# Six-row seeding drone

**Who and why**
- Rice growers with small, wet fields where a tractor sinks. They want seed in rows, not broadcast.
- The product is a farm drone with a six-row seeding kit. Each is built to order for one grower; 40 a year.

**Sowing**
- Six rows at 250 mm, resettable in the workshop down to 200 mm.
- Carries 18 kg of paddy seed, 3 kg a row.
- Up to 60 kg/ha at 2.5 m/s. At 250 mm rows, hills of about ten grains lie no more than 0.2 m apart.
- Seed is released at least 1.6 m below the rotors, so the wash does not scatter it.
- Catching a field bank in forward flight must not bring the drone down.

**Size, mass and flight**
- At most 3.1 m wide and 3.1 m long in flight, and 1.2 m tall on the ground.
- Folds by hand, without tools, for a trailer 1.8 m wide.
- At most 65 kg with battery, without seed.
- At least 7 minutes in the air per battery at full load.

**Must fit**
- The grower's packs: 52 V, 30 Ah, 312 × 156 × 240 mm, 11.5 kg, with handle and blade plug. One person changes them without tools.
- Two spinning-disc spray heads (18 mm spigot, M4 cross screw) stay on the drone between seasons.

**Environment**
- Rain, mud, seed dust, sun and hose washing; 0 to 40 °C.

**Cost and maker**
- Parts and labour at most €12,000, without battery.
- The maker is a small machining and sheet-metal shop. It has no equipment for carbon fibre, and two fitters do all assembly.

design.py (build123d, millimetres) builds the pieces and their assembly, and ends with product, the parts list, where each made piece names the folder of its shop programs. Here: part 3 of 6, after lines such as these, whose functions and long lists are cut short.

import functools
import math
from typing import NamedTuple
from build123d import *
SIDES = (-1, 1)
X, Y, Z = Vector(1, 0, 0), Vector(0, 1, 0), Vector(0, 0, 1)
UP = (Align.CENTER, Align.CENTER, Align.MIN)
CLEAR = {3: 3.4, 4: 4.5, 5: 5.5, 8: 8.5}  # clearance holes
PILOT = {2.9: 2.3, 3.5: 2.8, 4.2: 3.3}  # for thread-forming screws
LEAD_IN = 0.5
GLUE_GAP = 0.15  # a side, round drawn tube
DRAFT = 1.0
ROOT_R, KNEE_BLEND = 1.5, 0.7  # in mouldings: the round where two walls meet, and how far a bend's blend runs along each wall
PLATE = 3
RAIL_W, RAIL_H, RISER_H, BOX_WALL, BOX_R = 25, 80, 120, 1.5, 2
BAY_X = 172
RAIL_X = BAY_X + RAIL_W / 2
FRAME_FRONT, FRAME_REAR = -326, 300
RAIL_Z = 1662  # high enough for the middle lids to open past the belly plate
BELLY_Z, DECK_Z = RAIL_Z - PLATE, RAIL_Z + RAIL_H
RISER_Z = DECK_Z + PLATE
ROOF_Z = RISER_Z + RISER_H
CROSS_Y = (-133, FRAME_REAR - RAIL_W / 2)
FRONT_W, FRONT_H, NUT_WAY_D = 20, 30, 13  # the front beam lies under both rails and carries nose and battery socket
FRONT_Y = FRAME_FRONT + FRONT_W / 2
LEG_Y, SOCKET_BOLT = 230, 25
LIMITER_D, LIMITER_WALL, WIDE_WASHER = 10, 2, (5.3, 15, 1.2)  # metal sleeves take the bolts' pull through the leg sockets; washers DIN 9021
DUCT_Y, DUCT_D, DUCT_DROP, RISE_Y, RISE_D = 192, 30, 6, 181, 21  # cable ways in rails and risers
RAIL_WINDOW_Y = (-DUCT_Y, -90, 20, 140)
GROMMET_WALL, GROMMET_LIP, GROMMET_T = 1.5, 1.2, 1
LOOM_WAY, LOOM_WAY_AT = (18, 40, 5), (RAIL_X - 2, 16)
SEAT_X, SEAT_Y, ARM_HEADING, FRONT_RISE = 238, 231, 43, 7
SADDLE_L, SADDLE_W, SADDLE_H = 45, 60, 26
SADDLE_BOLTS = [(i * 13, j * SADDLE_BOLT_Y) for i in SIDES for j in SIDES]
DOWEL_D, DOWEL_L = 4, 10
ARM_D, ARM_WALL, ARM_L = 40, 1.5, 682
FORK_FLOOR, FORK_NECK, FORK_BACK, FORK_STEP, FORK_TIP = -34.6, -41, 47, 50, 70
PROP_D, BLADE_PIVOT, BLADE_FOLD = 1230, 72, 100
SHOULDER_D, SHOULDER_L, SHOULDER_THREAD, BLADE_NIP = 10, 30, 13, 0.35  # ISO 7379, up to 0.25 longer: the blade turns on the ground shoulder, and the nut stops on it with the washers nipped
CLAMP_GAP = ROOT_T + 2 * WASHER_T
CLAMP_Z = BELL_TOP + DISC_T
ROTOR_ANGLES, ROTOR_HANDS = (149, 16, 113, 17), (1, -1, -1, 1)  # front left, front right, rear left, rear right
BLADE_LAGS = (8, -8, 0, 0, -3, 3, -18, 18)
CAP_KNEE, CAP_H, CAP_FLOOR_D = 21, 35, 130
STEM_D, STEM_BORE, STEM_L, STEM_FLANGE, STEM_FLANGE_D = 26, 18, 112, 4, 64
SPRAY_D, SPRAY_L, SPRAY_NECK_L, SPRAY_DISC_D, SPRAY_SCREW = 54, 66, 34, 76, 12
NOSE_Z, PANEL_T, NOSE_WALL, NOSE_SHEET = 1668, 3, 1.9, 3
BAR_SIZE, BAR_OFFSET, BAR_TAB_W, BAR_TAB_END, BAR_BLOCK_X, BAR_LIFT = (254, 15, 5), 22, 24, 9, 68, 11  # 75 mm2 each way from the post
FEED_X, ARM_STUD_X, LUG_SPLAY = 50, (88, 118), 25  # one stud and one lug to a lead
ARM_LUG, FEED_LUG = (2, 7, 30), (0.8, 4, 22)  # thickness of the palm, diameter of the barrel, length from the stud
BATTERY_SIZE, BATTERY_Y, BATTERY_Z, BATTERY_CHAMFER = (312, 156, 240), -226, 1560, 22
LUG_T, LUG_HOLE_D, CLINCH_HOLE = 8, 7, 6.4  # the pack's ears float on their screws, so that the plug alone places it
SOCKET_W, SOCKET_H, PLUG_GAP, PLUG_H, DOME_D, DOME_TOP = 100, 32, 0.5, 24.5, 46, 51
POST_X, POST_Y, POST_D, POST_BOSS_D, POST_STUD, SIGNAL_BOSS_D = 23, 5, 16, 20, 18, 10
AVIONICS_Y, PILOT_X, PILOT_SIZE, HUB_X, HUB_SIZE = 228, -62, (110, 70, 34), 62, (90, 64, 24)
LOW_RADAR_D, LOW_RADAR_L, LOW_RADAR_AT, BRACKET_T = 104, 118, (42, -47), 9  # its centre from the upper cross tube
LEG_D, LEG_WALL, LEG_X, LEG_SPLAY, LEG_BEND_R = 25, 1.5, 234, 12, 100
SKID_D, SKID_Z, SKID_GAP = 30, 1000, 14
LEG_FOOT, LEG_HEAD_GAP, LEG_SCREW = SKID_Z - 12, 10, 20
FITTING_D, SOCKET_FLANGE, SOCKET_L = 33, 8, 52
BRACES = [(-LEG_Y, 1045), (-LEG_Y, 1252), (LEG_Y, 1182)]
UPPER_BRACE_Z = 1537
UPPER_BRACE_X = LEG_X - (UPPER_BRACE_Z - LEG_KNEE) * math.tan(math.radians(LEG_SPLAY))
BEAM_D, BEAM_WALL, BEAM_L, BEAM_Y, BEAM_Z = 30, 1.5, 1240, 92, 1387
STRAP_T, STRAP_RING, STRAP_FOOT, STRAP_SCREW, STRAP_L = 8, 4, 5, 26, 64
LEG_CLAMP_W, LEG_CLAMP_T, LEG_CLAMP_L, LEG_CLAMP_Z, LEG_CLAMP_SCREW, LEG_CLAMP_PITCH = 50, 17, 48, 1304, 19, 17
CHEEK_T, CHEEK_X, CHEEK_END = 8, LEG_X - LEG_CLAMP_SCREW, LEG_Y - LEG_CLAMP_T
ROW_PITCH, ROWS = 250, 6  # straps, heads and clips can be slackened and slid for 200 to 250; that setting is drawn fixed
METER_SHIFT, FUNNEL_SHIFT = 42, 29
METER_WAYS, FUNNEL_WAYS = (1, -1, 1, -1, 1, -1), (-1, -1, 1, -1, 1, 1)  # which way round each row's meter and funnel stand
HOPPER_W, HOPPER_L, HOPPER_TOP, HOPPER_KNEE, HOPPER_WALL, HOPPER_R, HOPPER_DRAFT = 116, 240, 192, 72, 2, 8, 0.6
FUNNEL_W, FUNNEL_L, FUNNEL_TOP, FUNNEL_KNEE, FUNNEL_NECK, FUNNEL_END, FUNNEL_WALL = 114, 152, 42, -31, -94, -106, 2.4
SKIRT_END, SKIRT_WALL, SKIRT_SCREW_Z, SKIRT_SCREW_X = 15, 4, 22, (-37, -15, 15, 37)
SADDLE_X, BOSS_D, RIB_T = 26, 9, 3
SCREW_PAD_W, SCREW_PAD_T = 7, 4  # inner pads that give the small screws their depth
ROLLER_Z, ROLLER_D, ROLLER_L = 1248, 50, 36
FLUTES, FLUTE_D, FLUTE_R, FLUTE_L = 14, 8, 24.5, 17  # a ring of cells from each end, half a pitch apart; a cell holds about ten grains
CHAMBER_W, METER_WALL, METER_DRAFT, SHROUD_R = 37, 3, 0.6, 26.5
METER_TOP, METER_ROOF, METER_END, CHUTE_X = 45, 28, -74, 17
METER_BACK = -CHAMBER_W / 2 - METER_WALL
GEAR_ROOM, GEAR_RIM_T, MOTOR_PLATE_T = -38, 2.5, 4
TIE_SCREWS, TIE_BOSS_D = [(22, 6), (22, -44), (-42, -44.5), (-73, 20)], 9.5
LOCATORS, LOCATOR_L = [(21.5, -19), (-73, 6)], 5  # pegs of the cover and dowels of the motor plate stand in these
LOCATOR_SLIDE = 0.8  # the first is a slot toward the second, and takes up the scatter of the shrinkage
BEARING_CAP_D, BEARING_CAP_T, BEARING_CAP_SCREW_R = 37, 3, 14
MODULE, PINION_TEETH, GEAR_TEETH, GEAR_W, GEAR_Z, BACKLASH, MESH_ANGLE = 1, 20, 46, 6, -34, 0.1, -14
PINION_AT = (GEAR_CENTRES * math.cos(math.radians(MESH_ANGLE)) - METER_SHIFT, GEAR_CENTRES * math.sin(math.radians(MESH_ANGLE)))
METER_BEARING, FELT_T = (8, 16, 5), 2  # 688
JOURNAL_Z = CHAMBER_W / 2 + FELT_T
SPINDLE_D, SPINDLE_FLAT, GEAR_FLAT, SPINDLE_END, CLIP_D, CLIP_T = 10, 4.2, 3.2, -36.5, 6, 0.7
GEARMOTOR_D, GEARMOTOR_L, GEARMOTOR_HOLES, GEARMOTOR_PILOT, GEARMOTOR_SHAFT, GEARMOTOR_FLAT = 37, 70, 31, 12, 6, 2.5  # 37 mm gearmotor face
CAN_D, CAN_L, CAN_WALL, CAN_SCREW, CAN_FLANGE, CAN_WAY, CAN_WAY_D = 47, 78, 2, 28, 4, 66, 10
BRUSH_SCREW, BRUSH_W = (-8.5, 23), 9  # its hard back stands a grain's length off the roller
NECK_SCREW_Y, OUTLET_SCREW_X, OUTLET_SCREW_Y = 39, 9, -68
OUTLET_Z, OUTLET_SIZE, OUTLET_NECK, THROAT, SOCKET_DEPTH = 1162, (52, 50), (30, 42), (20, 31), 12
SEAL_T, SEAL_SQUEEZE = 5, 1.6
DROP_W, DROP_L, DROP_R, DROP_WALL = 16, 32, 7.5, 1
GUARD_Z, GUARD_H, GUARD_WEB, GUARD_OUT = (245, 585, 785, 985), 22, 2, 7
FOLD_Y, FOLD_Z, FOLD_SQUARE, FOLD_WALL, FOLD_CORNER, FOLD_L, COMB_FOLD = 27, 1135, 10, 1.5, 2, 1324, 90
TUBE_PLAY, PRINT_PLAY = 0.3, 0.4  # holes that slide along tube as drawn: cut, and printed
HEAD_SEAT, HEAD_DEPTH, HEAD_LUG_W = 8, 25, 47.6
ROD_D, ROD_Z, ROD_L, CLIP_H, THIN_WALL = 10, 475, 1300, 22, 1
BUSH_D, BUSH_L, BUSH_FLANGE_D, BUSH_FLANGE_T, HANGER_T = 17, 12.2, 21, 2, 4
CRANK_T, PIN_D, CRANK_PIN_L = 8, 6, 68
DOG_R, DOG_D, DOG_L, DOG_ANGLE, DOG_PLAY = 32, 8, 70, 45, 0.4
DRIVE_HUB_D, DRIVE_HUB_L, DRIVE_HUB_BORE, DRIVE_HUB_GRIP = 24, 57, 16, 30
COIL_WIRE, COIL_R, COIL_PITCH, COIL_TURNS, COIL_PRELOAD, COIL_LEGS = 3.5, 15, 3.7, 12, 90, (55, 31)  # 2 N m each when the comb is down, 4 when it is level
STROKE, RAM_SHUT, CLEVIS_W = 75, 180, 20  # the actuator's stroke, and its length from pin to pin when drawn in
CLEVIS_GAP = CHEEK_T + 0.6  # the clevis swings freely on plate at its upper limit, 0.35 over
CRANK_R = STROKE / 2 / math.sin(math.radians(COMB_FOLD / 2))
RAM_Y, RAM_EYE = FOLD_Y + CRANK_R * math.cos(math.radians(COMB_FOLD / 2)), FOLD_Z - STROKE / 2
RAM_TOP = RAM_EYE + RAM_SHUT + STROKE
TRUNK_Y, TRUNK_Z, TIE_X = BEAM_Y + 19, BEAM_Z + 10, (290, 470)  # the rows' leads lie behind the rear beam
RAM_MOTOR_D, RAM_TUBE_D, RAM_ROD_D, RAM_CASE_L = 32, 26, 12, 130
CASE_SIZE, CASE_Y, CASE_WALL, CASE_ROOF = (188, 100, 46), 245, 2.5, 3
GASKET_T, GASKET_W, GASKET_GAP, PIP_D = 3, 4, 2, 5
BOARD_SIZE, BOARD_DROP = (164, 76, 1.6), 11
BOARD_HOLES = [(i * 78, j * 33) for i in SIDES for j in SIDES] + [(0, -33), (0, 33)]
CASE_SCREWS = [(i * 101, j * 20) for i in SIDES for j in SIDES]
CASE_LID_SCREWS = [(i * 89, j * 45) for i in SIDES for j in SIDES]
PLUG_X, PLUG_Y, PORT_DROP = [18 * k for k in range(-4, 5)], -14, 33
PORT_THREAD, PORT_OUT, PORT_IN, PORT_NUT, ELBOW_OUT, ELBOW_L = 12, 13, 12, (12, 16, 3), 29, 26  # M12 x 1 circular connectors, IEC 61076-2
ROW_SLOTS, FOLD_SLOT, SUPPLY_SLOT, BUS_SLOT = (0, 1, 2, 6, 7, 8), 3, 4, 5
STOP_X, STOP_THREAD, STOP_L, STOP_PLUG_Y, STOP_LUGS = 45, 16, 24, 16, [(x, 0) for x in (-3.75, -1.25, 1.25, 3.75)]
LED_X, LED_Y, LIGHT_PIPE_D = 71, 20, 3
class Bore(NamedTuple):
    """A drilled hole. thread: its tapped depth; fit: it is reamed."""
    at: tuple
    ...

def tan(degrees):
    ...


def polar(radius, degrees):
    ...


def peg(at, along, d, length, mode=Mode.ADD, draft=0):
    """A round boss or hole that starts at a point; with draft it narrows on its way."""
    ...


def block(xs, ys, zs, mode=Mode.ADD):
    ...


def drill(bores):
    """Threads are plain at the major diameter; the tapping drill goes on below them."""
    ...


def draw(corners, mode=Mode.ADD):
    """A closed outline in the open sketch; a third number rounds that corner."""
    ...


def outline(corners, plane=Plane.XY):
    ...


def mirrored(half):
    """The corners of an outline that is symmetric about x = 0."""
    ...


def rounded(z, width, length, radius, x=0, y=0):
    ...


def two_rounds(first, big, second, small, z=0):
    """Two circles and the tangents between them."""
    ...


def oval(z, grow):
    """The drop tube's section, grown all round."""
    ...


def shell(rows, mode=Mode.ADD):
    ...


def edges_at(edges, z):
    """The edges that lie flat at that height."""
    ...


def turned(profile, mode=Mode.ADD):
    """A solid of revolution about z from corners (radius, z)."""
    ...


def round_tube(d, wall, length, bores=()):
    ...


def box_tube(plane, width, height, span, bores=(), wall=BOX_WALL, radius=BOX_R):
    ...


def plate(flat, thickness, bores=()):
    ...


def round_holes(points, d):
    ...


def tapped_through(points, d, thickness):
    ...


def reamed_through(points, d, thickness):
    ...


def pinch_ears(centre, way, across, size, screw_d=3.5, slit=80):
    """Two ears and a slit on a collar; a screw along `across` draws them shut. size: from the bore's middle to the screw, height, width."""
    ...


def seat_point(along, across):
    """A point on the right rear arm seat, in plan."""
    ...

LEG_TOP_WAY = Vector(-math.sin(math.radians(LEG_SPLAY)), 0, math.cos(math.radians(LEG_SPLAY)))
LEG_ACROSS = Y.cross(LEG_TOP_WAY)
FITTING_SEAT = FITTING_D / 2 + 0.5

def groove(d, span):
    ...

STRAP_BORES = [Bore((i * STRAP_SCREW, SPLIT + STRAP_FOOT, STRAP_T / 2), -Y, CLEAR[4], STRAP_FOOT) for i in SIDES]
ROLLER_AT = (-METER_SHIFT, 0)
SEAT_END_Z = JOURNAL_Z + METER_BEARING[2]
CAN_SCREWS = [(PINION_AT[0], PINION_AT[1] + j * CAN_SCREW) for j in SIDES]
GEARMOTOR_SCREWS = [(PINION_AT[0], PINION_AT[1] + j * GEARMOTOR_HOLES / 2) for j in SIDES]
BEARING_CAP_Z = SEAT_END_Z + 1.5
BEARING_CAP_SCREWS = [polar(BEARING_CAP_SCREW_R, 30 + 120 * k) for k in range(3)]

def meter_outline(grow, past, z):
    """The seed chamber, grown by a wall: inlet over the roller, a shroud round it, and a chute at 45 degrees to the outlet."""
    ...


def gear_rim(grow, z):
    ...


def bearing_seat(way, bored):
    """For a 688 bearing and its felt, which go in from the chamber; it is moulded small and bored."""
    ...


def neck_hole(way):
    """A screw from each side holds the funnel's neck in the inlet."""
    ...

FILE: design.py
def make_meter_housing(bored=True):
    top = CHAMBER_W / 2
    lean, rim_lean = (top - METER_BACK) * tan(METER_DRAFT), (METER_BACK - GEAR_ROOM) * tan(DRAFT)
    with BuildPart() as chamber:
        loft([meter_outline(-lean, 3, -top), meter_outline(0, 3, top)], ruled=True)
        fillet(edges_at(chamber.edges(), -top), ROOT_R)
    with BuildPart() as gear_room:
        loft([gear_rim(0, METER_BACK), gear_rim(rim_lean, GEAR_ROOM)], ruled=True)
        fillet(edges_at(gear_room.edges(), METER_BACK), GEAR_RIM_T / 2)
    with BuildPart() as housing:
        loft([meter_outline(METER_WALL, 0, METER_BACK), meter_outline(METER_WALL - lean, -lean, top)], ruled=True)
        loft([gear_rim(GEAR_RIM_T, METER_BACK), gear_rim(GEAR_RIM_T - rim_lean, GEAR_ROOM)], ruled=True)
        fillet(housing.faces().filter_by(Plane.XY).sort_by(Axis.Z)[1].inner_wires()[0].edges(), GEAR_RIM_T / 2)
        for x, y in TIE_SCREWS + LOCATORS:
            peg((x, y, METER_BACK), Z, TIE_BOSS_D, top - METER_BACK, draft=METER_DRAFT)
            peg((x, y, METER_BACK), -Z, TIE_BOSS_D, METER_BACK - GEAR_ROOM, draft=METER_DRAFT)
        add([chamber.part, gear_room.part], mode=Mode.SUBTRACT)
        peg((*ROLLER_AT, METER_BACK), -Z, METER_BEARING[1] + 6, SEAT_END_Z + 1.5 + METER_BACK, draft=DRAFT)
        bearing_seat(-1, bored)
        peg((*ROLLER_AT, 0), -Z, 13, SEAT_END_Z + 2, Mode.SUBTRACT)
        for x, y in TIE_SCREWS:
            peg((x, y, top), -Z, CLEAR[4] + 0.6, top - METER_BACK, Mode.SUBTRACT, 0.5)
            peg((x, y, GEAR_ROOM), Z, CLEAR[4] + 0.2, METER_BACK - GEAR_ROOM, Mode.SUBTRACT, 0.5)
        for z, inward in ((top, -Z), (GEAR_ROOM, Z)):
            slotted, plain = (Vector(x, y, z) for x, y in LOCATORS)
            with BuildSketch(Plane(slotted, x_dir=plain - slotted, z_dir=inward)):
                SlotCenterToCenter(LOCATOR_SLIDE, DOWEL_D + 0.05)
            extrude(amount=LOCATOR_L + 2, mode=Mode.SUBTRACT)
            peg(plain, inward, DOWEL_D + 0.05, LOCATOR_L + 2, Mode.SUBTRACT)
            for at in (slotted, plain):
                peg(at, inward, DOWEL_D, abs(z - METER_BACK), Mode.SUBTRACT, 0.5)
        for i in SIDES:
            peg((i * OUTLET_SCREW_X, OUTLET_SCREW_Y, -top - 1), Z, SCREW_PAD_W, SCREW_PAD_T + 1, draft=DRAFT)
            peg((i * OUTLET_SCREW_X, OUTLET_SCREW_Y, METER_BACK), Z, PILOT[2.9] + 0.1, METER_WALL + SCREW_PAD_T, Mode.SUBTRACT, 0.5)
        neck_hole(-1)
    return housing.part


def make_meter_cover(bored=True):
    face, boss = CHAMBER_W / 2, BEARING_CAP_Z - CHAMBER_W / 2
    with BuildPart() as cover:
        loft([meter_outline(METER_WALL, 0, face), meter_outline(METER_WALL - 0.1, -0.1, face + METER_WALL)], ruled=True)
        for x, y in TIE_SCREWS + LOCATORS:
            peg((x, y, face), Z, TIE_BOSS_D, METER_WALL, draft=2)
        for x, y in TIE_SCREWS:
            peg((x, y, face), Z, CLEAR[4], METER_WALL, Mode.SUBTRACT)
        for x, y in LOCATORS:
            peg((x, y, face), -Z, DOWEL_D - 0.02, LOCATOR_L, draft=DRAFT)
        peg((*ROLLER_AT, face), Z, METER_BEARING[1] + 6, boss, draft=DRAFT)
        for x, y in BEARING_CAP_SCREWS:
            peg((x - METER_SHIFT, y, face), Z, SCREW_PAD_W + 0.4, boss, draft=DRAFT)
            peg((x - METER_SHIFT, y, BEARING_CAP_Z), -Z, PILOT[2.9] + 0.1, boss - 1.3, Mode.SUBTRACT, 0.5)
        bearing_seat(1, bored)
        peg((*ROLLER_AT, face), Z, 13, boss, Mode.SUBTRACT)
        neck_hole(1)
        peg((*BRUSH_SCREW, face), Z, CLEAR[3], METER_WALL, Mode.SUBTRACT)
    return cover.part


def bearing_cap_flat():
    with BuildSketch() as flat:
        Circle(BEARING_CAP_D / 2)
        round_holes(BEARING_CAP_SCREWS, CLEAR[3])
    return flat.sketch


def make_bearing_cap():
    return plate(bearing_cap_flat(), BEARING_CAP_T)


MOTOR_PLATE_BORES = (tapped_through(TIE_SCREWS, 4, MOTOR_PLATE_T) + tapped_through(CAN_SCREWS, 3, MOTOR_PLATE_T)
                     + reamed_through(LOCATORS, DOWEL_D, MOTOR_PLATE_T) + reamed_through([PINION_AT], GEARMOTOR_PILOT, MOTOR_PLATE_T))


def motor_plate_flat():
    with BuildSketch() as flat:
        draw([(27, -49.5, 5), (-45, -49.5, 6), (-77, -20, 25), (-79.5, 26, 5), (-45, 31, 30), (4, 26, 10), (27, 10, 6)])
        round_holes(GEARMOTOR_SCREWS, CLEAR[3])
    return flat.sketch


def make_motor_plate():
    return plate(motor_plate_flat(), MOTOR_PLATE_T, MOTOR_PLATE_BORES)


CAN_BORES = [Bore((CAN_D / 2, 0, CAN_WAY), -X, CAN_WAY_D, 6)]


def can_profile(inset):
    return [(0, 0), (CAN_D / 2 - inset, 0), (CAN_D / 2 - inset - CAN_L * tan(METER_DRAFT), CAN_L - inset, 4 - inset), (0, CAN_L - inset)]


def make_motor_can(drilled=True):
    with BuildPart() as can:
        turned(can_profile(0))
        shell([(0, 10, 2 * CAN_SCREW + 10, 4.9), (CAN_FLANGE, 9.8, 2 * CAN_SCREW + 9.8, 4.8)])
        turned(can_profile(CAN_WALL), Mode.SUBTRACT)
        for j in SIDES:
            peg((0, j * CAN_SCREW, 0), Z, CLEAR[3], CAN_FLANGE, Mode.SUBTRACT)
        if drilled:
            drill(CAN_BORES)
    return can.part


def d_section(d, flat):
    """A round with one flat toward +x."""
    with BuildSketch() as section:
        Circle(d / 2)
        split(bisect_by=Plane.YZ.offset(flat), keep=Keep.BOTTOM)
    return section.sketch


ROLLER_BORE = (SPINDLE_D + 0.05, SPINDLE_FLAT + 0.03)
GEAR_BORE = (METER_BEARING[0] + 0.06, GEAR_FLAT + 0.03)
PINION_BORE = (GEARMOTOR_SHAFT + 0.06, GEARMOTOR_FLAT + 0.03)  # the flat drives it, retaining compound keeps it on


def roller_section(end):
    """Through the cells at one end."""
    with BuildSketch() as section:
        Circle(ROLLER_D / 2)
        with PolarLocations(FLUTE_R + FLUTE_D / 2, FLUTES, end * 90 / FLUTES):
            SlotCenterToCenter(FLUTE_D, FLUTE_D, mode=Mode.SUBTRACT)
    return section.sketch


def make_roller():
    with BuildPart() as roller:
        Cylinder(ROLLER_D / 2, ROLLER_L - 2 * FLUTE_L)
        for end in SIDES:
            extrude(Pos(0, 0, end * ROLLER_L / 2) * roller_section(end), FLUTE_L, -Z * end)
        extrude(d_section(*ROLLER_BORE), ROLLER_L, both=True, mode=Mode.SUBTRACT)
    return roller.part


SPINDLE_TOP, COLLAR_END = SEAT_END_Z + 0.4, ROLLER_L / 2 + 0.2  # the gear end locates the shaft, the cover end floats
SPINDLE_R = METER_BEARING[0] / 2
SPINDLE_OUTSIDE = [(SPINDLE_R - 0.4, SPINDLE_END), (SPINDLE_R, SPINDLE_END + 0.4), (SPINDLE_R, -JOURNAL_Z), (SPINDLE_D / 2, -JOURNAL_Z), (SPINDLE_D / 2, COLLAR_END),
                   (SPINDLE_R, COLLAR_END), (SPINDLE_R, SPINDLE_TOP - 0.4), (SPINDLE_R - 0.4, SPINDLE_TOP)]
CLIP_GROOVE = (GEAR_Z - 0.85, GEAR_Z - 0.05)
SPINDLE_FLATS = [(SPINDLE_FLAT, -ROLLER_L / 2, COLLAR_END), (GEAR_FLAT, SPINDLE_END, GEAR_Z + GEAR_W)]


def make_roller_shaft():
    with BuildPart() as shaft:
        turned([(0, SPINDLE_END), *SPINDLE_OUTSIDE, (0, SPINDLE_TOP)])
        groove(CLIP_D, CLIP_GROOVE)
        for flat, low, high in SPINDLE_FLATS:
            block((flat, SPINDLE_D), (-SPINDLE_D, SPINDLE_D), (low, high), Mode.SUBTRACT)
    return shaft.part


def spur_gear(teeth, bore):
    """Involute teeth of 20 degrees, one of them on +x."""
    pitch_r = MODULE * teeth / 2
    base, root, tip = pitch_r * math.cos(math.radians(20)), pitch_r - 1.25 * MODULE, pitch_r + MODULE

    def half_angle(r):
        roll = math.acos(min(base / r, 1))
        return math.degrees((math.pi * MODULE / 2 - BACKLASH) / 2 / pitch_r + tan(20) - math.radians(20) - math.tan(roll) + roll)

    start = max(base, root)
    radii = (start, (start + tip) / 2, tip)
    with BuildPart() as gear:
        with BuildSketch():
            with BuildLine():
                for k in range(teeth):
                    middle = 360 * k / teeth
                    for side in SIDES:
                        ThreePointArc(*[polar(r, middle + side * half_angle(r)) for r in radii])
                        if root < start:
                            Line(polar(root, middle + side * half_angle(start)), polar(start, middle + side * half_angle(start)))
                    Line(polar(tip, middle - half_angle(tip)), polar(tip, middle + half_angle(tip)))
                    Line(polar(root, middle + half_angle(start)), polar(root, middle + 360 / teeth - half_angle(start)))
            make_face()
            add(d_section(*bore), mode=Mode.SUBTRACT)
        extrude(amount=GEAR_W)
    return gear.part


def make_roller_gear():
    return spur_gear(GEAR_TEETH, GEAR_BORE)


def make_pinion():
    return spur_gear(PINION_TEETH, PINION_BORE)


def felt_flat(bore):
    with BuildSketch() as flat:
        Circle(METER_BEARING[1] / 2)
        Circle(bore / 2, mode=Mode.SUBTRACT)
    return flat.sketch


def make_felt_washer():
    return plate(felt_flat(SPINDLE_D), FELT_T)


def make_cover_felt():
    return plate(felt_flat(METER_BEARING[0]), FELT_T)


def make_brush():
    """The back of a strip brush; the chamber's roof keeps it from turning."""
    with BuildPart() as brush:
        with Locations((*BRUSH_SCREW, 0.15)):
            Box(BRUSH_W, BRUSH_W, CHAMBER_W - 0.3)
        chamfer(brush.edges().group_by(Axis.Z)[0].sort_by(Axis.Y)[-1], ROOT_R)  # it leads the brush in, and clears the round between roof and floor
        peg((*BRUSH_SCREW, CHAMBER_W / 2), -Z, PILOT[2.9], 10, Mode.SUBTRACT)
    return brush.part


def make_bristles():
    """They cover more of the roller than a cell is wide, so a stopped roller lets no seed by."""
    reach = Vector(ROLLER_AT) - Vector(BRUSH_SCREW)
    with BuildPart() as bristles:
        with BuildSketch(Plane.XY.offset(CHAMBER_W / 2)):
            with Locations(BRUSH_SCREW):
                Rectangle(reach.length, BRUSH_W, math.degrees(math.atan2(reach.Y, reach.X)), (Align.MIN, Align.CENTER))
                Rectangle(BRUSH_W, BRUSH_W, mode=Mode.SUBTRACT)
            round_holes([ROLLER_AT], ROLLER_D + 0.2)
        extrude(amount=0.3 - CHAMBER_W)
    return bristles.part


def make_gearmotor():
    pilot = GEARMOTOR_PILOT / 2 - 0.02
    with BuildPart() as motor:
        turned([(0, -GEARMOTOR_L), (16, -GEARMOTOR_L), (16, -57), (17.3, -57), (17.3, -24), (GEARMOTOR_D / 2, -24), (GEARMOTOR_D / 2, 0), (pilot, 0), (pilot, 4),
                (GEARMOTOR_SHAFT / 2 + 0.02, 4), (GEARMOTOR_SHAFT / 2 + 0.02, -10), (0, -10)])
        drill([Bore((0, j * GEARMOTOR_HOLES / 2, 0), -Z, 3, 6) for j in SIDES])
    return motor.part


def make_gearmotor_shaft():
    with BuildPart() as shaft:
        peg((0, 0, -10), Z, GEARMOTOR_SHAFT, 25)
        block((GEARMOTOR_FLAT, 4), (-4, 4), (GEAR_Z - GEAR_ROOM + MOTOR_PLATE_T, 15), Mode.SUBTRACT)
    return shaft.part


# ---------------------------------------------------------------- outlet: z = 0 on its underside
OUTLET_FLOOR = ROLLER_Z + METER_END - OUTLET_Z
OUTLET_SCREW_Z = ROLLER_Z + OUTLET_SCREW_Y - OUTLET_Z
SENSOR_Z = (1, OUTLET_FLOOR - 3)
BEAM_HOLE_Z = sum(SENSOR_Z) / 2
HANGER_SCREWS = [(j * 15, OUTLET_SCREW_Z) for j in SIDES]


def make_outlet():
    """Its socket is open toward -y, where the meter's cover slides off."""
    width, length = OUTLET_SIZE
    with BuildPart() as outlet:
        extrude(rounded(0, *OUTLET_NECK, 3), OUTLET_FLOOR)
        extrude(rounded(SENSOR_Z[1], width, length, 3), OUTLET_FLOOR + SOCKET_DEPTH - SENSOR_Z[1])
        shell([(OUTLET_FLOOR + rise, 2 * (CHUTE_X + METER_WALL + play), 2 * (play - METER_BACK), 0.2) for rise, play in ((0, 0.2), (SOCKET_DEPTH - 2, 0.2), (SOCKET_DEPTH, 2.2))], Mode.SUBTRACT)
        shell([(0, *THROAT, 6), (SENSOR_Z[1] - 1, OUTLET_NECK[0] - 4, THROAT[1] + 4, 4), (OUTLET_FLOOR, 2 * CHUTE_X, CHAMBER_W, 1)], Mode.SUBTRACT)
        side = CHUTE_X + METER_WALL + 0.2
        block((-side, side), (-length, 0), (OUTLET_FLOOR, OUTLET_FLOOR + SOCKET_DEPTH), Mode.SUBTRACT)
        drill([Bore((i * OUTLET_SCREW_X, 0, OUTLET_SCREW_Z), Y, CLEAR[3], length) for i in SIDES] + [Bore((-width / 2, 0, BEAM_HOLE_Z), X, 4, width)])
        drill([Bore((-width / 2, y, z), X, PILOT[2.9], width) for y, z in HANGER_SCREWS])
    return outlet.part


def make_flow_sensor():
    """A fork round the outlet's neck; its lenses snap into the beam's holes."""
    half, depth = OUTLET_NECK[0] / 2, OUTLET_NECK[1] / 2
    with BuildPart() as sensor:
        extrude(outline(mirrored([(half + 0.05, -depth), (half + 0.05, 8), (half + 3, 8), (half + 3, -depth - 6, 2)]), Plane.XY.offset(SENSOR_Z[0])), SENSOR_Z[1] - SENSOR_Z[0])
        for i in SIDES:
            peg((i * (half + 0.05), 0, BEAM_HOLE_Z), -X * i, 3.8, 0.55, draft=45)
    return sensor.part


def seal_flat():
    with BuildSketch() as flat:
        RectangleRounded(*OUTLET_NECK, 3)
        RectangleRounded(THROAT[0] + 1, THROAT[1] + 1, 6, mode=Mode.SUBTRACT)
    return flat.sketch


def make_outlet_seal():
    return plate(seal_flat(), SEAL_T)


HANGER_BORES = [Bore((FOLD_Y, FOLD_Z - OUTLET_Z, HANGER_T), -Z, BUSH_D, HANGER_T, fit=True)]


def hanger_flat():
    low, top = FOLD_Z - OUTLET_Z, OUTLET_FLOOR + SOCKET_DEPTH
    with BuildSketch() as flat:
        draw([(-22, top, 3), (-22, 8, 4), (FOLD_Y - 10, low - 6), (FOLD_Y + 12, low), (23, top, 3)])
        with Locations((FOLD_Y, low)):
            Circle(14)
        round_holes(HANGER_SCREWS, 3.6)
    return flat.sketch


def make_shaft_hanger():
    return plate(hanger_flat(), HANGER_T, HANGER_BORES)


# ================================================================ comb
DROP_TOP = FOLD_Z + HEAD_SEAT


def make_drop_tube():
    with BuildPart() as tube:
        extrude(oval(0, 0), DROP_TOP)
        extrude(oval(0, -DROP_WALL), DROP_TOP, mode=Mode.SUBTRACT)
    return tube.part

def make_tube_collar():
    """A sleeve that slips over the drop tube, inside a guard ring, joined by a web at the middle."""
    end, web = GUARD_H / 2, GUARD_WEB / 2
    lean = end * tan(METER_DRAFT)
    with BuildPart() as collar:
        loft([oval(-end, GUARD_OUT - 0.5), oval(0, GUARD_OUT), oval(end, GUARD_OUT - 0.5)], ruled=True)
        for k in SIDES:
            loft([oval(k * web, GUARD_OUT - 2.2), oval(k * end, GUARD_OUT - 2)], ruled=True, mode=Mode.SUBTRACT)
            loft([oval(k * web, 2), oval(k * end, 1.8)], ruled=True)
        loft([oval(-end, GLUE_GAP + lean), oval(0, GLUE_GAP), oval(end, GLUE_GAP + lean)], ruled=True, mode=Mode.SUBTRACT)
    return collar.part


HEAD_TOP = OUTLET_Z - SEAL_T + SEAL_SQUEEZE - FOLD_Z
HEAD_PINCH = ((0, FOLD_Y, 0), Y, -Z, (13, 16, 14))
TUBE_PINCH = ((0, 0, -8), -Y, X, (23, 14, 14))
CLIP_PINCH = ((0, FOLD_Y, 0), Y, -Z, (11, 14, 14))


def flared_square(side, length):
    """A square hole along the fold shaft, with a lead-in at each end."""
    rows = ((-length / 2, side + 2), (1 - length / 2, side), (length / 2 - 1, side), (length / 2, side + 2))
    loft([Plane((x, FOLD_Y, 0), x_dir=Y, z_dir=X) * rounded(0, width, width, 0.5) for x, width in rows], ruled=True, mode=Mode.SUBTRACT)


def make_tube_head():
    """z = 0 on the fold shaft. Its mouth closes on the outlet's foam lip when the comb is down; one screw frees its tube."""
    with BuildPart() as head:
        loft([oval(HEAD_SEAT - HEAD_DEPTH, 2.5), oval(HEAD_SEAT, 3), rounded(HEAD_TOP, OUTLET_NECK[0] - 1, OUTLET_NECK[1] - 1, 6)], ruled=True)
        block((-7, 7), (0, FOLD_Y), (-9, 9))
        peg((-HEAD_LUG_W / 2, FOLD_Y, 0), X, 19, HEAD_LUG_W)
        pinch_ears(*HEAD_PINCH)
        pinch_ears(*TUBE_PINCH, slit=26)
        flared_square(FOLD_SQUARE + PRINT_PLAY, HEAD_LUG_W)
        loft([oval(HEAD_SEAT - HEAD_DEPTH, 0.7), oval(HEAD_SEAT - HEAD_DEPTH + 0.6, GLUE_GAP), oval(HEAD_SEAT, GLUE_GAP)], ruled=True, mode=Mode.SUBTRACT)
        loft([oval(HEAD_SEAT, -DROP_WALL), rounded(HEAD_TOP, THROAT[0] + 2, THROAT[1] + 2, 6)], ruled=True, mode=Mode.SUBTRACT)
    return head.part


def make_rod_clip():
    with BuildPart() as clip:
        extrude(oval(0, 5), CLIP_H / 2, both=True)
        peg((-18, FOLD_Y, 0), X, ROD_D + 8, 36)
        pinch_ears(*CLIP_PINCH)
        for i in SIDES:
            peg((i * 18, FOLD_Y, 0), -X * i, ROD_D + PRINT_PLAY, 18, Mode.SUBTRACT)
            peg((i * 18, FOLD_Y, 0), -X * i, ROD_D + PRINT_PLAY + 2, 1, Mode.SUBTRACT, 45)
        extrude(oval(0, GLUE_GAP), CLIP_H, both=True, mode=Mode.SUBTRACT)
    return clip.part


def make_fold_shaft():
    return box_tube(Plane.YZ, FOLD_SQUARE, FOLD_SQUARE, (-FOLD_L / 2, FOLD_L / 2), wall=FOLD_WALL, radius=FOLD_CORNER)


def make_tie_rod():
    return round_tube(ROD_D, THIN_WALL, ROD_L)


SQUARE_HOLE = FOLD_SQUARE + TUBE_PLAY
BUSH_OUTSIDE = [(BUSH_FLANGE_D / 2, 0), (BUSH_FLANGE_D / 2, BUSH_FLANGE_T), (BUSH_D / 2 - 0.06, BUSH_FLANGE_T), (BUSH_D / 2 - 0.06, BUSH_L - LEAD_IN), (BUSH_D / 2 - 0.06 - LEAD_IN, BUSH_L)]


def make_shaft_bush():
    with BuildPart() as bush:
        turned([(0, 0), *BUSH_OUTSIDE, (0, BUSH_L)])
        Box(SQUARE_HOLE, SQUARE_HOLE, 3 * BUSH_L, mode=Mode.SUBTRACT)
    return bush.part


CRANK_X, DRIVE_HUB_X = BUSH_L / 2 + BUSH_FLANGE_T + 0.1, 1.5 * BUSH_L
CRANK_BORES = reamed_through([(0, 0)], BUSH_D, CRANK_T) + reamed_through([(CRANK_R, 0)], PIN_D, CRANK_T)


def crank_flat():
    """The arm lies along x. The dog rests at the near end of the slot."""
    with BuildSketch() as flat:
        draw([(62, -9, 8), (62, 6, 8), (19, 43, 40), (-18, 43, 40), (-39, 22, 9), (-10, -15, 14)])
        inset = math.degrees(DOG_PLAY / 2 / DOG_R)
        SlotArc(CenterArc((0, 0), DOG_R, DOG_ANGLE + inset, COMB_FOLD - 2 * inset, mode=Mode.PRIVATE), DOG_D + DOG_PLAY, mode=Mode.SUBTRACT)
    return flat.sketch


def make_crank():
    return plate(crank_flat(), CRANK_T, CRANK_BORES)


HUB_SCREW_Z = 4.5
DRIVE_HUB_BORES = [*reamed_through([(DOG_R, 0)], DOG_D, CRANK_T), Bore((-DRIVE_HUB_D / 2, 0, HUB_SCREW_Z), X, 5, 7, 7)]


def drive_hub_plan():
    return two_rounds((0, 0), DRIVE_HUB_D / 2, (DOG_R, 0), DOG_D)


def make_drive_hub():
    """Its arm carries the dog, and its barrel the spring."""
    with BuildPart() as hub:
        extrude(drive_hub_plan(), CRANK_T)
        peg((0, 0, 0), Z, DRIVE_HUB_D, DRIVE_HUB_L)
        peg((0, 0, DRIVE_HUB_GRIP), Z, DRIVE_HUB_BORE, DRIVE_HUB_L, Mode.SUBTRACT)
        Box(SQUARE_HOLE, SQUARE_HOLE, 3 * DRIVE_HUB_L, mode=Mode.SUBTRACT)
        drill(DRIVE_HUB_BORES)
    return hub.part


# in the crank's plane: the first leg lies under the crank pin, the second on the dog
COIL_X = DRIVE_HUB_X + CRANK_T + 0.5 + COIL_WIRE / 2
COIL_FROM = math.degrees(math.acos((COIL_R + (COIL_WIRE + PIN_D) / 2) / CRANK_R))
COIL_TO = DOG_ANGLE - math.degrees(math.acos((COIL_R + (COIL_WIRE + DOG_D) / 2) / DOG_R)) + 360 * COIL_TURNS
COIL_L = COIL_PITCH * (COIL_TO - COIL_FROM) / 360


def spring_legs(hand):
    """Where each leg leaves the coil, and its tip."""
    roots = Vector(*polar(COIL_R, COIL_FROM), 0), Vector(*polar(COIL_R, COIL_TO), hand * COIL_L)
    return [(root, root + Vector(polar(length, heading))) for root, length, heading in zip(roots, COIL_LEGS, (COIL_FROM - 90, COIL_TO + 90))]


def release_spring(hand):
    inner, outer, ends = COIL_R - COIL_WIRE / 2 - 0.02, COIL_R + COIL_WIRE / 2 + 0.02, (-hand * (COIL_WIRE / 2 + 0.02), hand * (COIL_L + COIL_WIRE / 2 + 0.02))
    with BuildPart() as spring:
        turned([(inner, ends[0]), (outer, ends[0]), (outer, ends[1]), (inner, ends[1])])
        for root, tip in spring_legs(hand):
            peg(root, tip - root, COIL_WIRE, (tip - root).length)
    return spring.part


def make_right_spring():
    return release_spring(1)


def make_left_spring():
    return release_spring(-1)


CRANK_PIN_OUTSIDE = [(PIN_D / 2 - LEAD_IN, -CRANK_PIN_L / 2), (PIN_D / 2, LEAD_IN - CRANK_PIN_L / 2), (PIN_D / 2, CRANK_PIN_L / 2 - LEAD_IN), (PIN_D / 2 - LEAD_IN, CRANK_PIN_L / 2)]
CRANK_PIN_GROOVES = [(k * (z + 0.1), k * (z + 0.2 + CLIP_T)) for k in SIDES for z in (CRANK_X + CRANK_T, COIL_X + COIL_WIRE / 2 + 0.2)]


def make_crank_pin():
    """Bright bar h9; E-clips DIN 6799 5 keep the cranks together and the springs on."""
    with BuildPart() as pin:
        turned([(0, -CRANK_PIN_L / 2), *CRANK_PIN_OUTSIDE, (0, CRANK_PIN_L / 2)])
        for span in CRANK_PIN_GROOVES:
            groove(PIN_D - 1, span)
    return pin.part


RAM_NUT = -RAM_CASE_L + 12


def make_actuator():
    """It hangs from its clevis pin, which lies along x at the origin."""
    with BuildPart() as case:
        turned([(0, -13), (RAM_MOTOR_D / 2, -13, 2), (RAM_MOTOR_D / 2, -52), (RAM_TUBE_D / 2, -56), (RAM_TUBE_D / 2, 4 - RAM_CASE_L), (RAM_TUBE_D / 2 + 1, 4 - RAM_CASE_L),
                (RAM_TUBE_D / 2 + 1, -RAM_CASE_L), (RAM_ROD_D / 2 + 0.05, -RAM_CASE_L), (RAM_ROD_D / 2 + 0.05, RAM_NUT), (9.1, RAM_NUT), (9.1, RAM_NUT + 10 + STROKE), (0, RAM_NUT + 10 + STROKE)])
        with BuildSketch(Plane.YZ):
            draw(mirrored([(8, -14), (8, 8, 7)]))
            Circle(PIN_D / 2 + 0.03, mode=Mode.SUBTRACT)
        extrude(amount=CLEVIS_W / 2, both=True)
        block((-CLEVIS_GAP / 2, CLEVIS_GAP / 2), (-9, 9), (-13, 9), Mode.SUBTRACT)
    return case.part


def make_actuator_rod():
    eye = RAM_EYE - RAM_TOP
    with BuildPart() as rod:
        turned([(0, eye), (RAM_ROD_D / 2, eye), (RAM_ROD_D / 2, RAM_NUT), (9, RAM_NUT), (9, RAM_NUT + 10), (0, RAM_NUT + 10)])
        peg((-6, 0, eye), X, 16, 12)
        peg((-7, 0, eye), X, PIN_D + 0.06, 14, Mode.SUBTRACT)
    return rod.part


# ================================================================ seeder controller: it hangs under the belly plate at z = 0
PORT_BORES = [Bore((x, -CASE_SIZE[1] / 2, -PORT_DROP), Y, PORT_THREAD + PRINT_PLAY, CASE_WALL) for x in PLUG_X]
STOP_BORE = Bore((STOP_X, CASE_SIZE[1] / 2, -PORT_DROP), -Y, STOP_THREAD + 0.4, CASE_WALL)


def make_controller_case():
    width, depth, height = CASE_SIZE
    with BuildPart() as case:
        extrude(rounded(0, width, depth, 5), -height)
        extrude(rounded(0, width + 28, 54, 5), -CASE_ROOF)  # its screws stay outside the sealed room
        extrude(rounded(-CASE_ROOF, width - 2 * CASE_WALL, depth - 2 * CASE_WALL, 3), -height, mode=Mode.SUBTRACT)
        for x, y in CASE_LID_SCREWS:
            peg((x, y, 0), -Z, 9, height)
            peg((x, y, -height), -Z, PIP_D, GASKET_GAP)  # the lid stops on these with the gasket squeezed by a third
            peg((x, y, -height - GASKET_GAP), Z, PILOT[2.9], 12, Mode.SUBTRACT)
        for x, y in BOARD_HOLES:
            peg((x, y, 0), -Z, 7, BOARD_DROP)
            peg((x, y, -BOARD_DROP), Z, PILOT[2.9], BOARD_DROP - 2, Mode.SUBTRACT)
        drill([Bore((x, y, 0), -Z, CLEAR[3], CASE_ROOF) for x, y in CASE_SCREWS])
        drill([*PORT_BORES, STOP_BORE])
    return case.part


def gasket_flat():
    with BuildSketch() as flat:
        RectangleRounded(*CASE_SIZE[:2], 5)
        RectangleRounded(CASE_SIZE[0] - 2 * GASKET_W, CASE_SIZE[1] - 2 * GASKET_W, 1, mode=Mode.SUBTRACT)
        with Locations(*CASE_LID_SCREWS):
            Circle(4.8)
        round_holes(CASE_LID_SCREWS, PIP_D + 0.2)
    return flat.sketch


def make_case_gasket():
    return plate(gasket_flat(), GASKET_T)


def case_lid_flat():
    with BuildSketch() as flat:
        RectangleRounded(*CASE_SIZE[:2], 5)
        round_holes(CASE_LID_SCREWS, CLEAR[3])
        round_holes([(-LED_X, LED_Y)], LIGHT_PIPE_D + 0.2)
    return flat.sketch


def make_controller_lid():
    return plate(case_lid_flat(), PANEL_T)


def make_light_pipe():
    """Its head lies on the outside of the lid at z = 0."""
    r, reach = LIGHT_PIPE_D / 2, PANEL_T + GASKET_GAP + CASE_SIZE[2] - BOARD_DROP - BOARD_SIZE[2] - 2
    with BuildPart() as pipe:
        turned([(0, -1), (r + 0.5, -1), (r + 0.5, 0), (r, 0), (r, reach), (0, reach)])
    return pipe.part


def make_seeder_board():
    with BuildPart() as board:
        with BuildSketch():
            Rectangle(*BOARD_SIZE[:2])
            round_holes(BOARD_HOLES, 3.2)
        extrude(amount=BOARD_SIZE[2])
    return board.part


# ================================================================ standard parts
def hex_socket(z, across, depth):
    with BuildSketch(Plane.XY.offset(z)) as socket:
        RegularPolygon(across / 2, 6, major_radius=False)
    extrude(socket.sketch, -depth, mode=Mode.SUBTRACT)


def shank(d, length):
    tip = min(0.12 * d, 0.6)
    return [(0, -length), (d / 2 - tip, -length), (d / 2, tip - length), (d / 2, 0)]


@functools.cache
def make_cap_screw(d, length):
    """ISO 4762"""
    head, key = {3: (5.5, 2.5), 4: (7, 3), 5: (8.5, 4), 6: (10, 5), 8: (13, 6)}[d]
    with BuildPart() as screw:
        turned([*shank(d, length), (head / 2, 0), (head / 2, 0.9 * d), (0.45 * head, d), (0, d)])
        hex_socket(d, key, 0.55 * d)
    return screw.part


@functools.cache
def make_button_screw(d, length):
    """ISO 7380"""
    head, key = {3: (5.7, 2), 4: (7.6, 2.5), 5: (9.5, 3), 6: (10.5, 4)}[d]
    with BuildPart() as screw:
        turned([*shank(d, length), (head / 2, 0), (head / 2, 0.08 * d), (0.45 * head, 0.22 * d), (0.24 * head, 0.55 * d), (0, 0.55 * d)])
        hex_socket(0.55 * d, key, 0.35 * d)
    return screw.part


@functools.cache
def make_tapping_screw(d, length):
    with BuildPart() as screw:
        turned([(0, -length), (0.1 * d, -length), (d / 2, 0.8 * d - length), (d / 2, 0), (0.95 * d, 0), (0.95 * d, 0.48 * d), (0.62 * d, 0.83 * d), (0, 0.83 * d)])
        with Locations((0, 0, 0.83 * d)):
            Box(d, 0.22 * d, 0.8 * d, mode=Mode.SUBTRACT)
            Box(0.22 * d, d, 0.8 * d, mode=Mode.SUBTRACT)
    return screw.part


def make_set_screw(d, length):
    """ISO 4026"""
    with BuildPart() as screw:
        turned([*shank(d, length), (0, 0)])
        hex_socket(0, d / 2, 0.45 * d)
    return screw.part


def make_thumb_screw(d, length):
    """DIN 464"""
    with BuildPart() as screw:
        turned([*shank(d, length), (d, 0), (d, 1.5 * d), (2 * d, 1.5 * d), (2 * d, 2.3 * d, 1), (0, 2.3 * d)])
    return screw.part


def make_clinch_nut():
    """M5"""
    with BuildPart() as nut:
        turned([(2.5, -0.9), (CLINCH_HOLE / 2, -0.9), (CLINCH_HOLE / 2, 0), (4.35, 0), (4.35, 2), (2.5, 2)])
    return nut.part


def make_shoulder_screw():
    """ISO 7379, with an M8 thread"""
    r = SHOULDER_D / 2 - 0.015
    with BuildPart() as screw:
        turned([*shank(8, SHOULDER_L + SHOULDER_THREAD)[:3], (4, -SHOULDER_L), (r, -SHOULDER_L), (r, 0), (8, 0), (8, 6.4), (7.4, 7), (0, 7)])
        hex_socket(7, 5, 4)
    return screw.part


def make_nut(d):
    """ISO 4032"""
    across, height = {6: (10, 5.2), 8: (13, 6.8)}[d]
    with BuildPart() as nut:
        with BuildSketch():
            RegularPolygon(across / 2, 6, major_radius=False)
            Circle(d / 2, mode=Mode.SUBTRACT)
        extrude(amount=height)
    return nut.part


def make_insert(d, length):
    with BuildPart() as insert:
        turned([(d / 2, -length), (d / 2 + 0.5, -length), (d / 2 + 0.5, 0), (d / 2, 0)])
    return insert.part


def make_clevis_pin(grip):
    """Its head stands on z = 0; the groove takes an E-clip DIN 6799 5."""
    r = PIN_D / 2 - 0.02
    with BuildPart() as pin:
        turned([(0, -grip - 3), (r - LEAD_IN, -grip - 3), (r, LEAD_IN - grip - 3), (r, 0), (5, 0), (5, 2), (0, 2)])
        groove(5, (-grip - 0.2 - CLIP_T, -grip - 0.1))
    return pin.part


def make_cable_tie():
    """Round the rear beam, which lies along z, and the leads behind it."""
    leads = (TRUNK_Y - BEAM_Y, TRUNK_Z + 2.5 - BEAM_Z)
    with BuildPart() as tie:
        extrude(two_rounds((0, 0), BEAM_D / 2 + 1, leads, 6), 2.4, both=True)
        extrude(two_rounds((0, 0), BEAM_D / 2, leads, 5), 2.4, both=True, mode=Mode.SUBTRACT)
    return tie.part


@functools.cache
def make_lock_nut(d):
    """ISO 10511"""
    across, body, height = {4: (7, 3.2, 5), 5: (8, 4.7, 6.2), 6: (10, 5.2, 7), 8: (13, 6.8, 9.2)}[d]
    with BuildPart() as nut:
        with BuildSketch():
            RegularPolygon(across / 2, 6, major_radius=False)
        extrude(amount=body)
        peg((0, 0, body), Z, 0.94 * across, height - body, draft=20)
        peg((0, 0, 0), Z, d, height, Mode.SUBTRACT)
    return nut.part


def make_ring(bore, outside, height):
    """A washer, a bearing's ring or, with no bore, a magnet."""
    with BuildPart() as ring:
        turned([(bore / 2, 0), (outside / 2, 0), (outside / 2, height), (bore / 2, height)])
    return ring.part


def make_dowel(d, length):
    """ISO 2338"""
    with BuildPart() as pin:
        peg((0, 0, 0), Z, d, length)
        chamfer(pin.edges().filter_by(GeomType.CIRCLE), 0.1 * d)
    return pin.part


def make_clip(groove_d, outside, thickness, mouth):
    with BuildPart() as clip:
        add(make_ring(groove_d, outside, thickness))
        block((0, outside), (-mouth / 2, mouth / 2), (0, thickness), Mode.SUBTRACT)
    return clip.part


def make_grommet(hole, panel, t):
    r, bore, lip = hole / 2, hole / 2 - GROMMET_WALL, hole / 2 + GROMMET_LIP
    with BuildPart() as grommet:
        turned([(bore, -t), (lip, -t), (lip, 0), (r, 0), (r, panel), (lip, panel), (lip, panel + t), (bore, panel + t)])
    return grommet.part


def make_curved_grommet(d, panel, length, width):
    """It follows a round wall whose axis is x."""
    def hole(grow):
        with BuildSketch() as section:
            SlotOverall(length + 2 * grow, width + 2 * grow) if length > width else Circle(width / 2 + grow)
        return section.sketch

    with BuildPart() as wall:
        add(round_tube(d, panel, 2 * d))
        extrude(hole(0), d, mode=Mode.SUBTRACT)
    with BuildPart() as grommet:
        add(round_tube(d + 2 * GROMMET_T, panel + 2 * GROMMET_T, 2 * d))
        extrude(hole(GROMMET_LIP), d, mode=Mode.INTERSECT)
        add(wall.part, mode=Mode.SUBTRACT)
        extrude(hole(-GROMMET_WALL), d, mode=Mode.SUBTRACT)
    return grommet.part


def make_edge_trim():
    width, length, radius = LOOM_WAY
    with BuildPart() as trim:
        extrude(rounded(0, width, length, radius), PANEL_T)
        extrude(rounded(PANEL_T, width + 2 * GROMMET_LIP, length + 2 * GROMMET_LIP, radius + GROMMET_LIP), GROMMET_T)
        extrude(rounded(0, width - 2 * GROMMET_T, length - 2 * GROMMET_T, radius - GROMMET_T), PANEL_T + GROMMET_T, mode=Mode.SUBTRACT)
    return trim.part


def make_tube_plug(d, wall):
    """It is squeezed into a round tube toward -z."""
    r, cap = d / 2 - wall + 0.2, d / 10
    with BuildPart() as plug:
        turned([(0, 0), (r - 1.5, 0), (r - 1.5, -12), (r - 0.6, -12), (r, -10), (r, 0), (d / 2, 0), (d / 2, cap, cap / 2), (0, cap)])
    return plug.part


def make_square_plug():
    with BuildPart() as plug:
        shell([(0, FOLD_SQUARE, FOLD_SQUARE, FOLD_CORNER), (3, FOLD_SQUARE - 3, FOLD_SQUARE - 3, FOLD_CORNER)])  # it leads the shaft into its holes
        extrude(rounded(0, *[FOLD_SQUARE - 2 * FOLD_WALL + 0.3] * 2, 1), -10)
    return plug.part


def make_panel_socket():
    """It comes through the wall from inside; the wall's outer face lies at z = 0."""
    r = PORT_THREAD / 2
    with BuildPart() as socket:
        turned([(0, -PORT_IN), (r, -PORT_IN), (r, -CASE_WALL - 3), (8, -CASE_WALL - 3), (8, -CASE_WALL), (r, -CASE_WALL), (r, PORT_OUT), (4.1, PORT_OUT), (4.1, 5), (0, 5)])
    return socket.part


def make_angled_plug():
    """Its ring screws onto the socket; the lead leaves toward -y."""
    r = PORT_THREAD / 2
    with BuildPart() as plug:
        turned([(0, 5), (4, 5), (4, PORT_OUT), (r, PORT_OUT), (r, 6), (7.5, 6), (7.5, 19), (7, 19), (7, ELBOW_OUT + 7, 3), (0, ELBOW_OUT + 7)])
        peg((0, 0, ELBOW_OUT), -Y, 11, ELBOW_L, draft=3)
    return plug.part


def make_panel_nut(d, across):
    with BuildPart() as nut:
        with BuildSketch():
            RegularPolygon(across / 2, 6, major_radius=False, rotation=30)
            Circle(d / 2, mode=Mode.SUBTRACT)
        extrude(amount=4)
    return nut.part


def make_stop_button():
    with BuildPart() as button:
        turned([(0, 5 - STOP_L), (6.5, 5 - STOP_L), (6.5, -10), (STOP_THREAD / 2, -10), (STOP_THREAD / 2, 0), (10, 0), (10, 3), (6, 3), (6, 8), (12, 8), (12, 14, 3), (0, 14)])
        with Locations(*[(x, y, -STOP_L) for x, y in STOP_LUGS]):
            Box(0.8, 3, 5, align=UP)
    return button.part


def make_stud(d, length, along):
    with BuildPart() as stud:
        peg((0, 0, 0), along, d, length)
    return stud.part


# ================================================================ where each copy stands
FLIP, TURN = Rot(180, 0, 0), Rot(0, 0, 180)


def facing(at, way):
    """A place whose +z points along `way`, as a screw's head does."""
    return Plane(at, z_dir=way).location


def spots(points, z, turn=Location()):
    return [Pos(x, y, z) * turn for x, y in points]


def within(frames, places):
    return [frame * place for frame in frames for place in places]


def sided(i):
    return TURN if i < 0 else Location()


# arms in order: front left, front right, rear left, rear right
CORNERS = [(i, j) for j in SIDES for i in SIDES]
HEADINGS = [math.degrees(math.atan2(j * tan(ARM_HEADING), i)) for i, j in CORNERS]
FOLD_WAYS = [-i * j for i, j in CORNERS]
SEATS = [Pos(i * SEAT_X, j * SEAT_Y, RAIL_Z + RAIL_H / 2 if j < 0 else RISER_Z + RISER_H / 2) * Rot(0, 0, heading) * Rot(0, -FRONT_RISE if j < 0 else 0, 0) for (i, j), heading in zip(CORNERS, HEADINGS)]
HINGES = [seat * Pos(SADDLE_L / 2 - FORK_NECK, 0, 0) for seat in SEATS]
FORKS = [hinge * (Location() if way > 0 else FLIP) for hinge, way in zip(HINGES, FOLD_WAYS)]
MOTORS = [hinge * Pos(ARM_L, 0, 0) for hinge in HINGES]
ROTORS = [motor * Rot(0, 0, angle - heading) for motor, angle, heading in zip(MOTORS, ROTOR_ANGLES, HEADINGS)]
BLADE_PIVOTS = within(ROTORS, [turn * Pos(BLADE_PIVOT, 0, CLAMP_Z + CLAMP_GAP / 2) for turn in (Location(), TURN)])
BLADES = [pivot * Rot(0, 0, lag) for pivot, lag in zip(BLADE_PIVOTS, BLADE_LAGS)]
ESC_SIDES = [motor * (FLIP if j < 0 else Location()) for motor, (i, j) in zip(MOTORS, CORNERS)]  # under the front arms, on top of the rear ones
STEMS = within(MOTORS[:2], [Pos(0, 0, -CAP_H) * Rot(0, FRONT_RISE, 0)])
SPRAYS = within(STEMS, [Pos(0, 0, -STEM_L)])
SPRAY_DISCS = [spray * Pos(0, 0, -SPRAY_L - SPRAY_NECK_L) for spray in SPRAYS]
OVER = Rot(0, 180, 0)
OUTER_WALL_X, WINDOW_Z = BAY_X + RAIL_W - BOX_WALL, RAIL_Z + RAIL_H / 2 - DUCT_DROP
DUCTS = [(OUTER_WALL_X, -DUCT_Y, WINDOW_Z), (BAY_X, RAIL_WINDOW_Y[-1], WINDOW_Z), (OUTER_WALL_X, DUCT_Y, RISER_Z + RISER_H / 2), (BAY_X, DUCT_Y, RISER_Z + RISER_H / 2)]
UPRIGHT, SOCKET_NUT_Z = Rot(0, 90, 0), BELLY_Z - SOCKET_FLANGE - WIDE_WASHER[2]


def seat_screws(j, low, high):
    """The two nearer the frame go in from above, the other two from below."""
    return [Pos(i * x, j * y, high if along < 0 else low) * (Location() if along < 0 else FLIP) for i in SIDES for along, across in SADDLE_BOLTS for x, y in [seat_point(along, across)]]


def leg_bolt_seats(side):
    return within(SOCKETS, [facing(LEG_ACROSS * side * FITTING_SEAT - LEG_TOP_WAY * (LEG_HEAD_GAP + LEG_SCREW), LEG_ACROSS * side)])


def skirt_seats(inset):
    half = FUNNEL_L / 2 - inset - (FUNNEL_TOP - SKIRT_SCREW_Z - 2.75) * tan(HOPPER_DRAFT)
    return within(HOPPERS, [facing((x, j * half, SKIRT_SCREW_Z), Y * j) for j in SIDES for x in SKIRT_SCREW_X])


NOSE = Pos(0, FRAME_FRONT, NOSE_Z) * Rot(90, 0, 0)
ON_PANEL = NOSE * Pos(0, 0, PANEL_T)
BARS = [ON_PANEL * Pos(0, POST_Y, BAR_LIFT) * sided(i) for i in (1, -1)]
ON_BARS, ON_GASKET = ON_PANEL * Pos(0, POST_Y, BAR_LIFT + BAR_SIZE[2]), ON_PANEL * Pos(0, 0, GASKET_GAP)


def lug_place(i, pole, x, heading):
    """On the upper, positive bar (pole 1) or the lower (-1); heading: turned from outward toward the other bar."""
    return ON_BARS * Pos(i * x, pole * BAR_OFFSET, 0) * sided(i) * Rot(0, 0, -i * pole * heading)


POLES = ((1, "red"), (-1, "black"))
ARM_LUGS = [lug_place(i, pole, ARM_STUD_X[j > 0], LUG_SPLAY * (j < 0)) for i, j in CORNERS for pole, colour in POLES]
FEED_LUGS = [lug_place(i, pole, FEED_X, heading) for i in SIDES for pole, heading in ((1, 76), (-1, 180))]
ON_LUGS = within(ARM_LUGS, [Pos(0, 0, ARM_LUG[0])]) + within(FEED_LUGS, [Pos(0, 0, FEED_LUG[0])])
SOCKET = Pos(0, FRONT_Y, RAIL_Z)
BATTERY_PLUG = SOCKET * Pos(0, 0, SOCKET_H + PLUG_GAP)
BATTERY = Pos(0, BATTERY_Y, BATTERY_Z)
CANOPY = Pos(0, AVIONICS_Y, ROOF_Z + PLATE)
LOW_RADAR = Plane((0, LOW_RADAR_AT[0] - LEG_Y, UPPER_BRACE_Z + LOW_RADAR_AT[1]), x_dir=(0, -LOW_RADAR_AT[0], -LOW_RADAR_AT[1]), z_dir=X).location
BRACKETS = [LOW_RADAR * Pos(0, 0, k * (LOW_RADAR_L + BRACKET_T) / 2 - BRACKET_T / 2) for k in SIDES]
LEGS = [Pos(i * LEG_X, j * LEG_Y, LEG_FOOT) * sided(i) for i, j in CORNERS]
SOCKETS = [Pos(i * RAIL_X, j * LEG_Y, BELLY_Z) * sided(i) for i, j in CORNERS]
ELBOWS = [Pos(i * LEG_X, j * LEG_Y, SKID_Z) * sided(-j) for i, j in CORNERS]
SQUARE_TEES = [Pos(i * LEG_X, y, z) * sided(i) for y, z in BRACES for i in SIDES]
SPLAYED_TEES = [Pos(i * UPPER_BRACE_X, j * LEG_Y, UPPER_BRACE_Z) * sided(i) * Rot(0, -LEG_SPLAY, 0) for i, j in CORNERS]
CLAMP_ROWS = [LEG_CLAMP_Z + k * LEG_CLAMP_PITCH for k in (-1, 0, 1)]
CHEEKS = [Plane((x - CHEEK_T / 2, 0, BEAM_Z), x_dir=Y, z_dir=X).location for x in (-CHEEK_X, CHEEK_X, 0)]
CHEEK_STRAPS = within(CHEEKS, [Pos(j * BEAM_Y, 0, 0) for j in SIDES])
STRAP_SCREWS = [facing(bore.at, Y) for bore in STRAP_BORES]

TUBE_X = [(k - (ROWS - 1) / 2) * ROW_PITCH for k in range(ROWS)]
HOPPERS = [Pos(x + meter * METER_SHIFT - funnel * FUNNEL_SHIFT, 0, BEAM_Z) for x, meter, funnel in zip(TUBE_X, METER_WAYS, FUNNEL_WAYS)]
ROW_STRAPS = within(HOPPERS, [Plane((i * SADDLE_X, j * BEAM_Y, 0), x_dir=Z, z_dir=-X * j).location * Pos(0, 0, -STRAP_T / 2) for i, j in CORNERS])
METERS = [Pos(x, 0, ROLLER_Z) * sided(-way) * Rot(90, 0, 0) for x, way in zip(TUBE_X, METER_WAYS)]
ROLLERS = [meter * Pos(*ROLLER_AT) * Rot(0, 0, MESH_ANGLE) for meter in METERS]
PLATE_BACK = GEAR_ROOM - MOTOR_PLATE_T
GEARMOTORS = [meter * Pos(*PINION_AT, PLATE_BACK) for meter in METERS]
PINIONS = [motor * Rot(0, 0, MESH_ANGLE + 180 / PINION_TEETH) for motor in GEARMOTORS]
OUTLETS = [Pos(x, 0, OUTLET_Z) * sided(-way) for x, way in zip(TUBE_X, METER_WAYS)]
HANGER_X = TUBE_X[-1] + OUTLET_SIZE[0] / 2
HANGERS = [Plane((i * (HANGER_X + HANGER_T / 2) - HANGER_T / 2, 0, OUTLET_Z), x_dir=Y, z_dir=X).location for i in SIDES]
HEADS, CLIPS = [Pos(x, 0, FOLD_Z) for x in TUBE_X], [Pos(x, 0, ROD_Z) for x in TUBE_X]
RAM = Pos(0, RAM_Y, RAM_TOP)
CRANK_PLANE = Pos(0, FOLD_Y, FOLD_Z) * Plane.YZ.location * Rot(0, 0, -COMB_FOLD / 2)
SPRINGS = [CRANK_PLANE * Pos(0, 0, i * COIL_X) for i in SIDES]
CRANK_PIN, CLEVIS_PIN = CRANK_PLANE * Pos(CRANK_R, 0, 0) * Rot(0, 0, 180 + COMB_FOLD / 2), Plane((CLEVIS_W / 2, RAM_Y, RAM_TOP), x_dir=-Y, z_dir=X).location


def on_shaft(x, i):
    return Plane((i * x, FOLD_Y, FOLD_Z), x_dir=Y, z_dir=X * i).location


DRIVE_HUBS = [on_shaft(DRIVE_HUB_X, i) for i in SIDES]
CASE = Pos(0, CASE_Y, BELLY_Z)
CASE_LID = CASE * Pos(0, 0, -CASE_SIZE[2] - GASKET_GAP - PANEL_T)
BOARD = CASE * Pos(0, 0, -BOARD_DROP) * OVER
PORTS = within([CASE], [Pos(bore.at) * Rot(90, 0, 0) for bore in PORT_BORES])
LEAD_PORTS = [PORTS[slot] for slot in ROW_SLOTS]
COVER_FACE = CHAMBER_W / 2 + METER_WALL

PLACES = {
    "Belly plate": [Pos(0, 0, BELLY_Z)], "Deck": [Pos(0, 0, DECK_Z)], "Roof": [Pos(0, 0, ROOF_Z)],
    "Rail": [Pos(i * RAIL_X, 0, RAIL_Z + RAIL_H / 2) for i in SIDES],
    "Riser": [Pos(i * RAIL_X, 0, RISER_Z + RISER_H / 2) for i in SIDES],
    "Cross beam": [Pos(0, y, RAIL_Z + RAIL_H / 2) for y in CROSS_Y],
    "Front beam": [Pos(0, FRONT_Y, BELLY_Z - FRONT_H / 2)],
    "Front seat": within(SEATS[:2], [Location(), OVER]), "Rear seat": within(SEATS[2:], [Location(), OVER]),
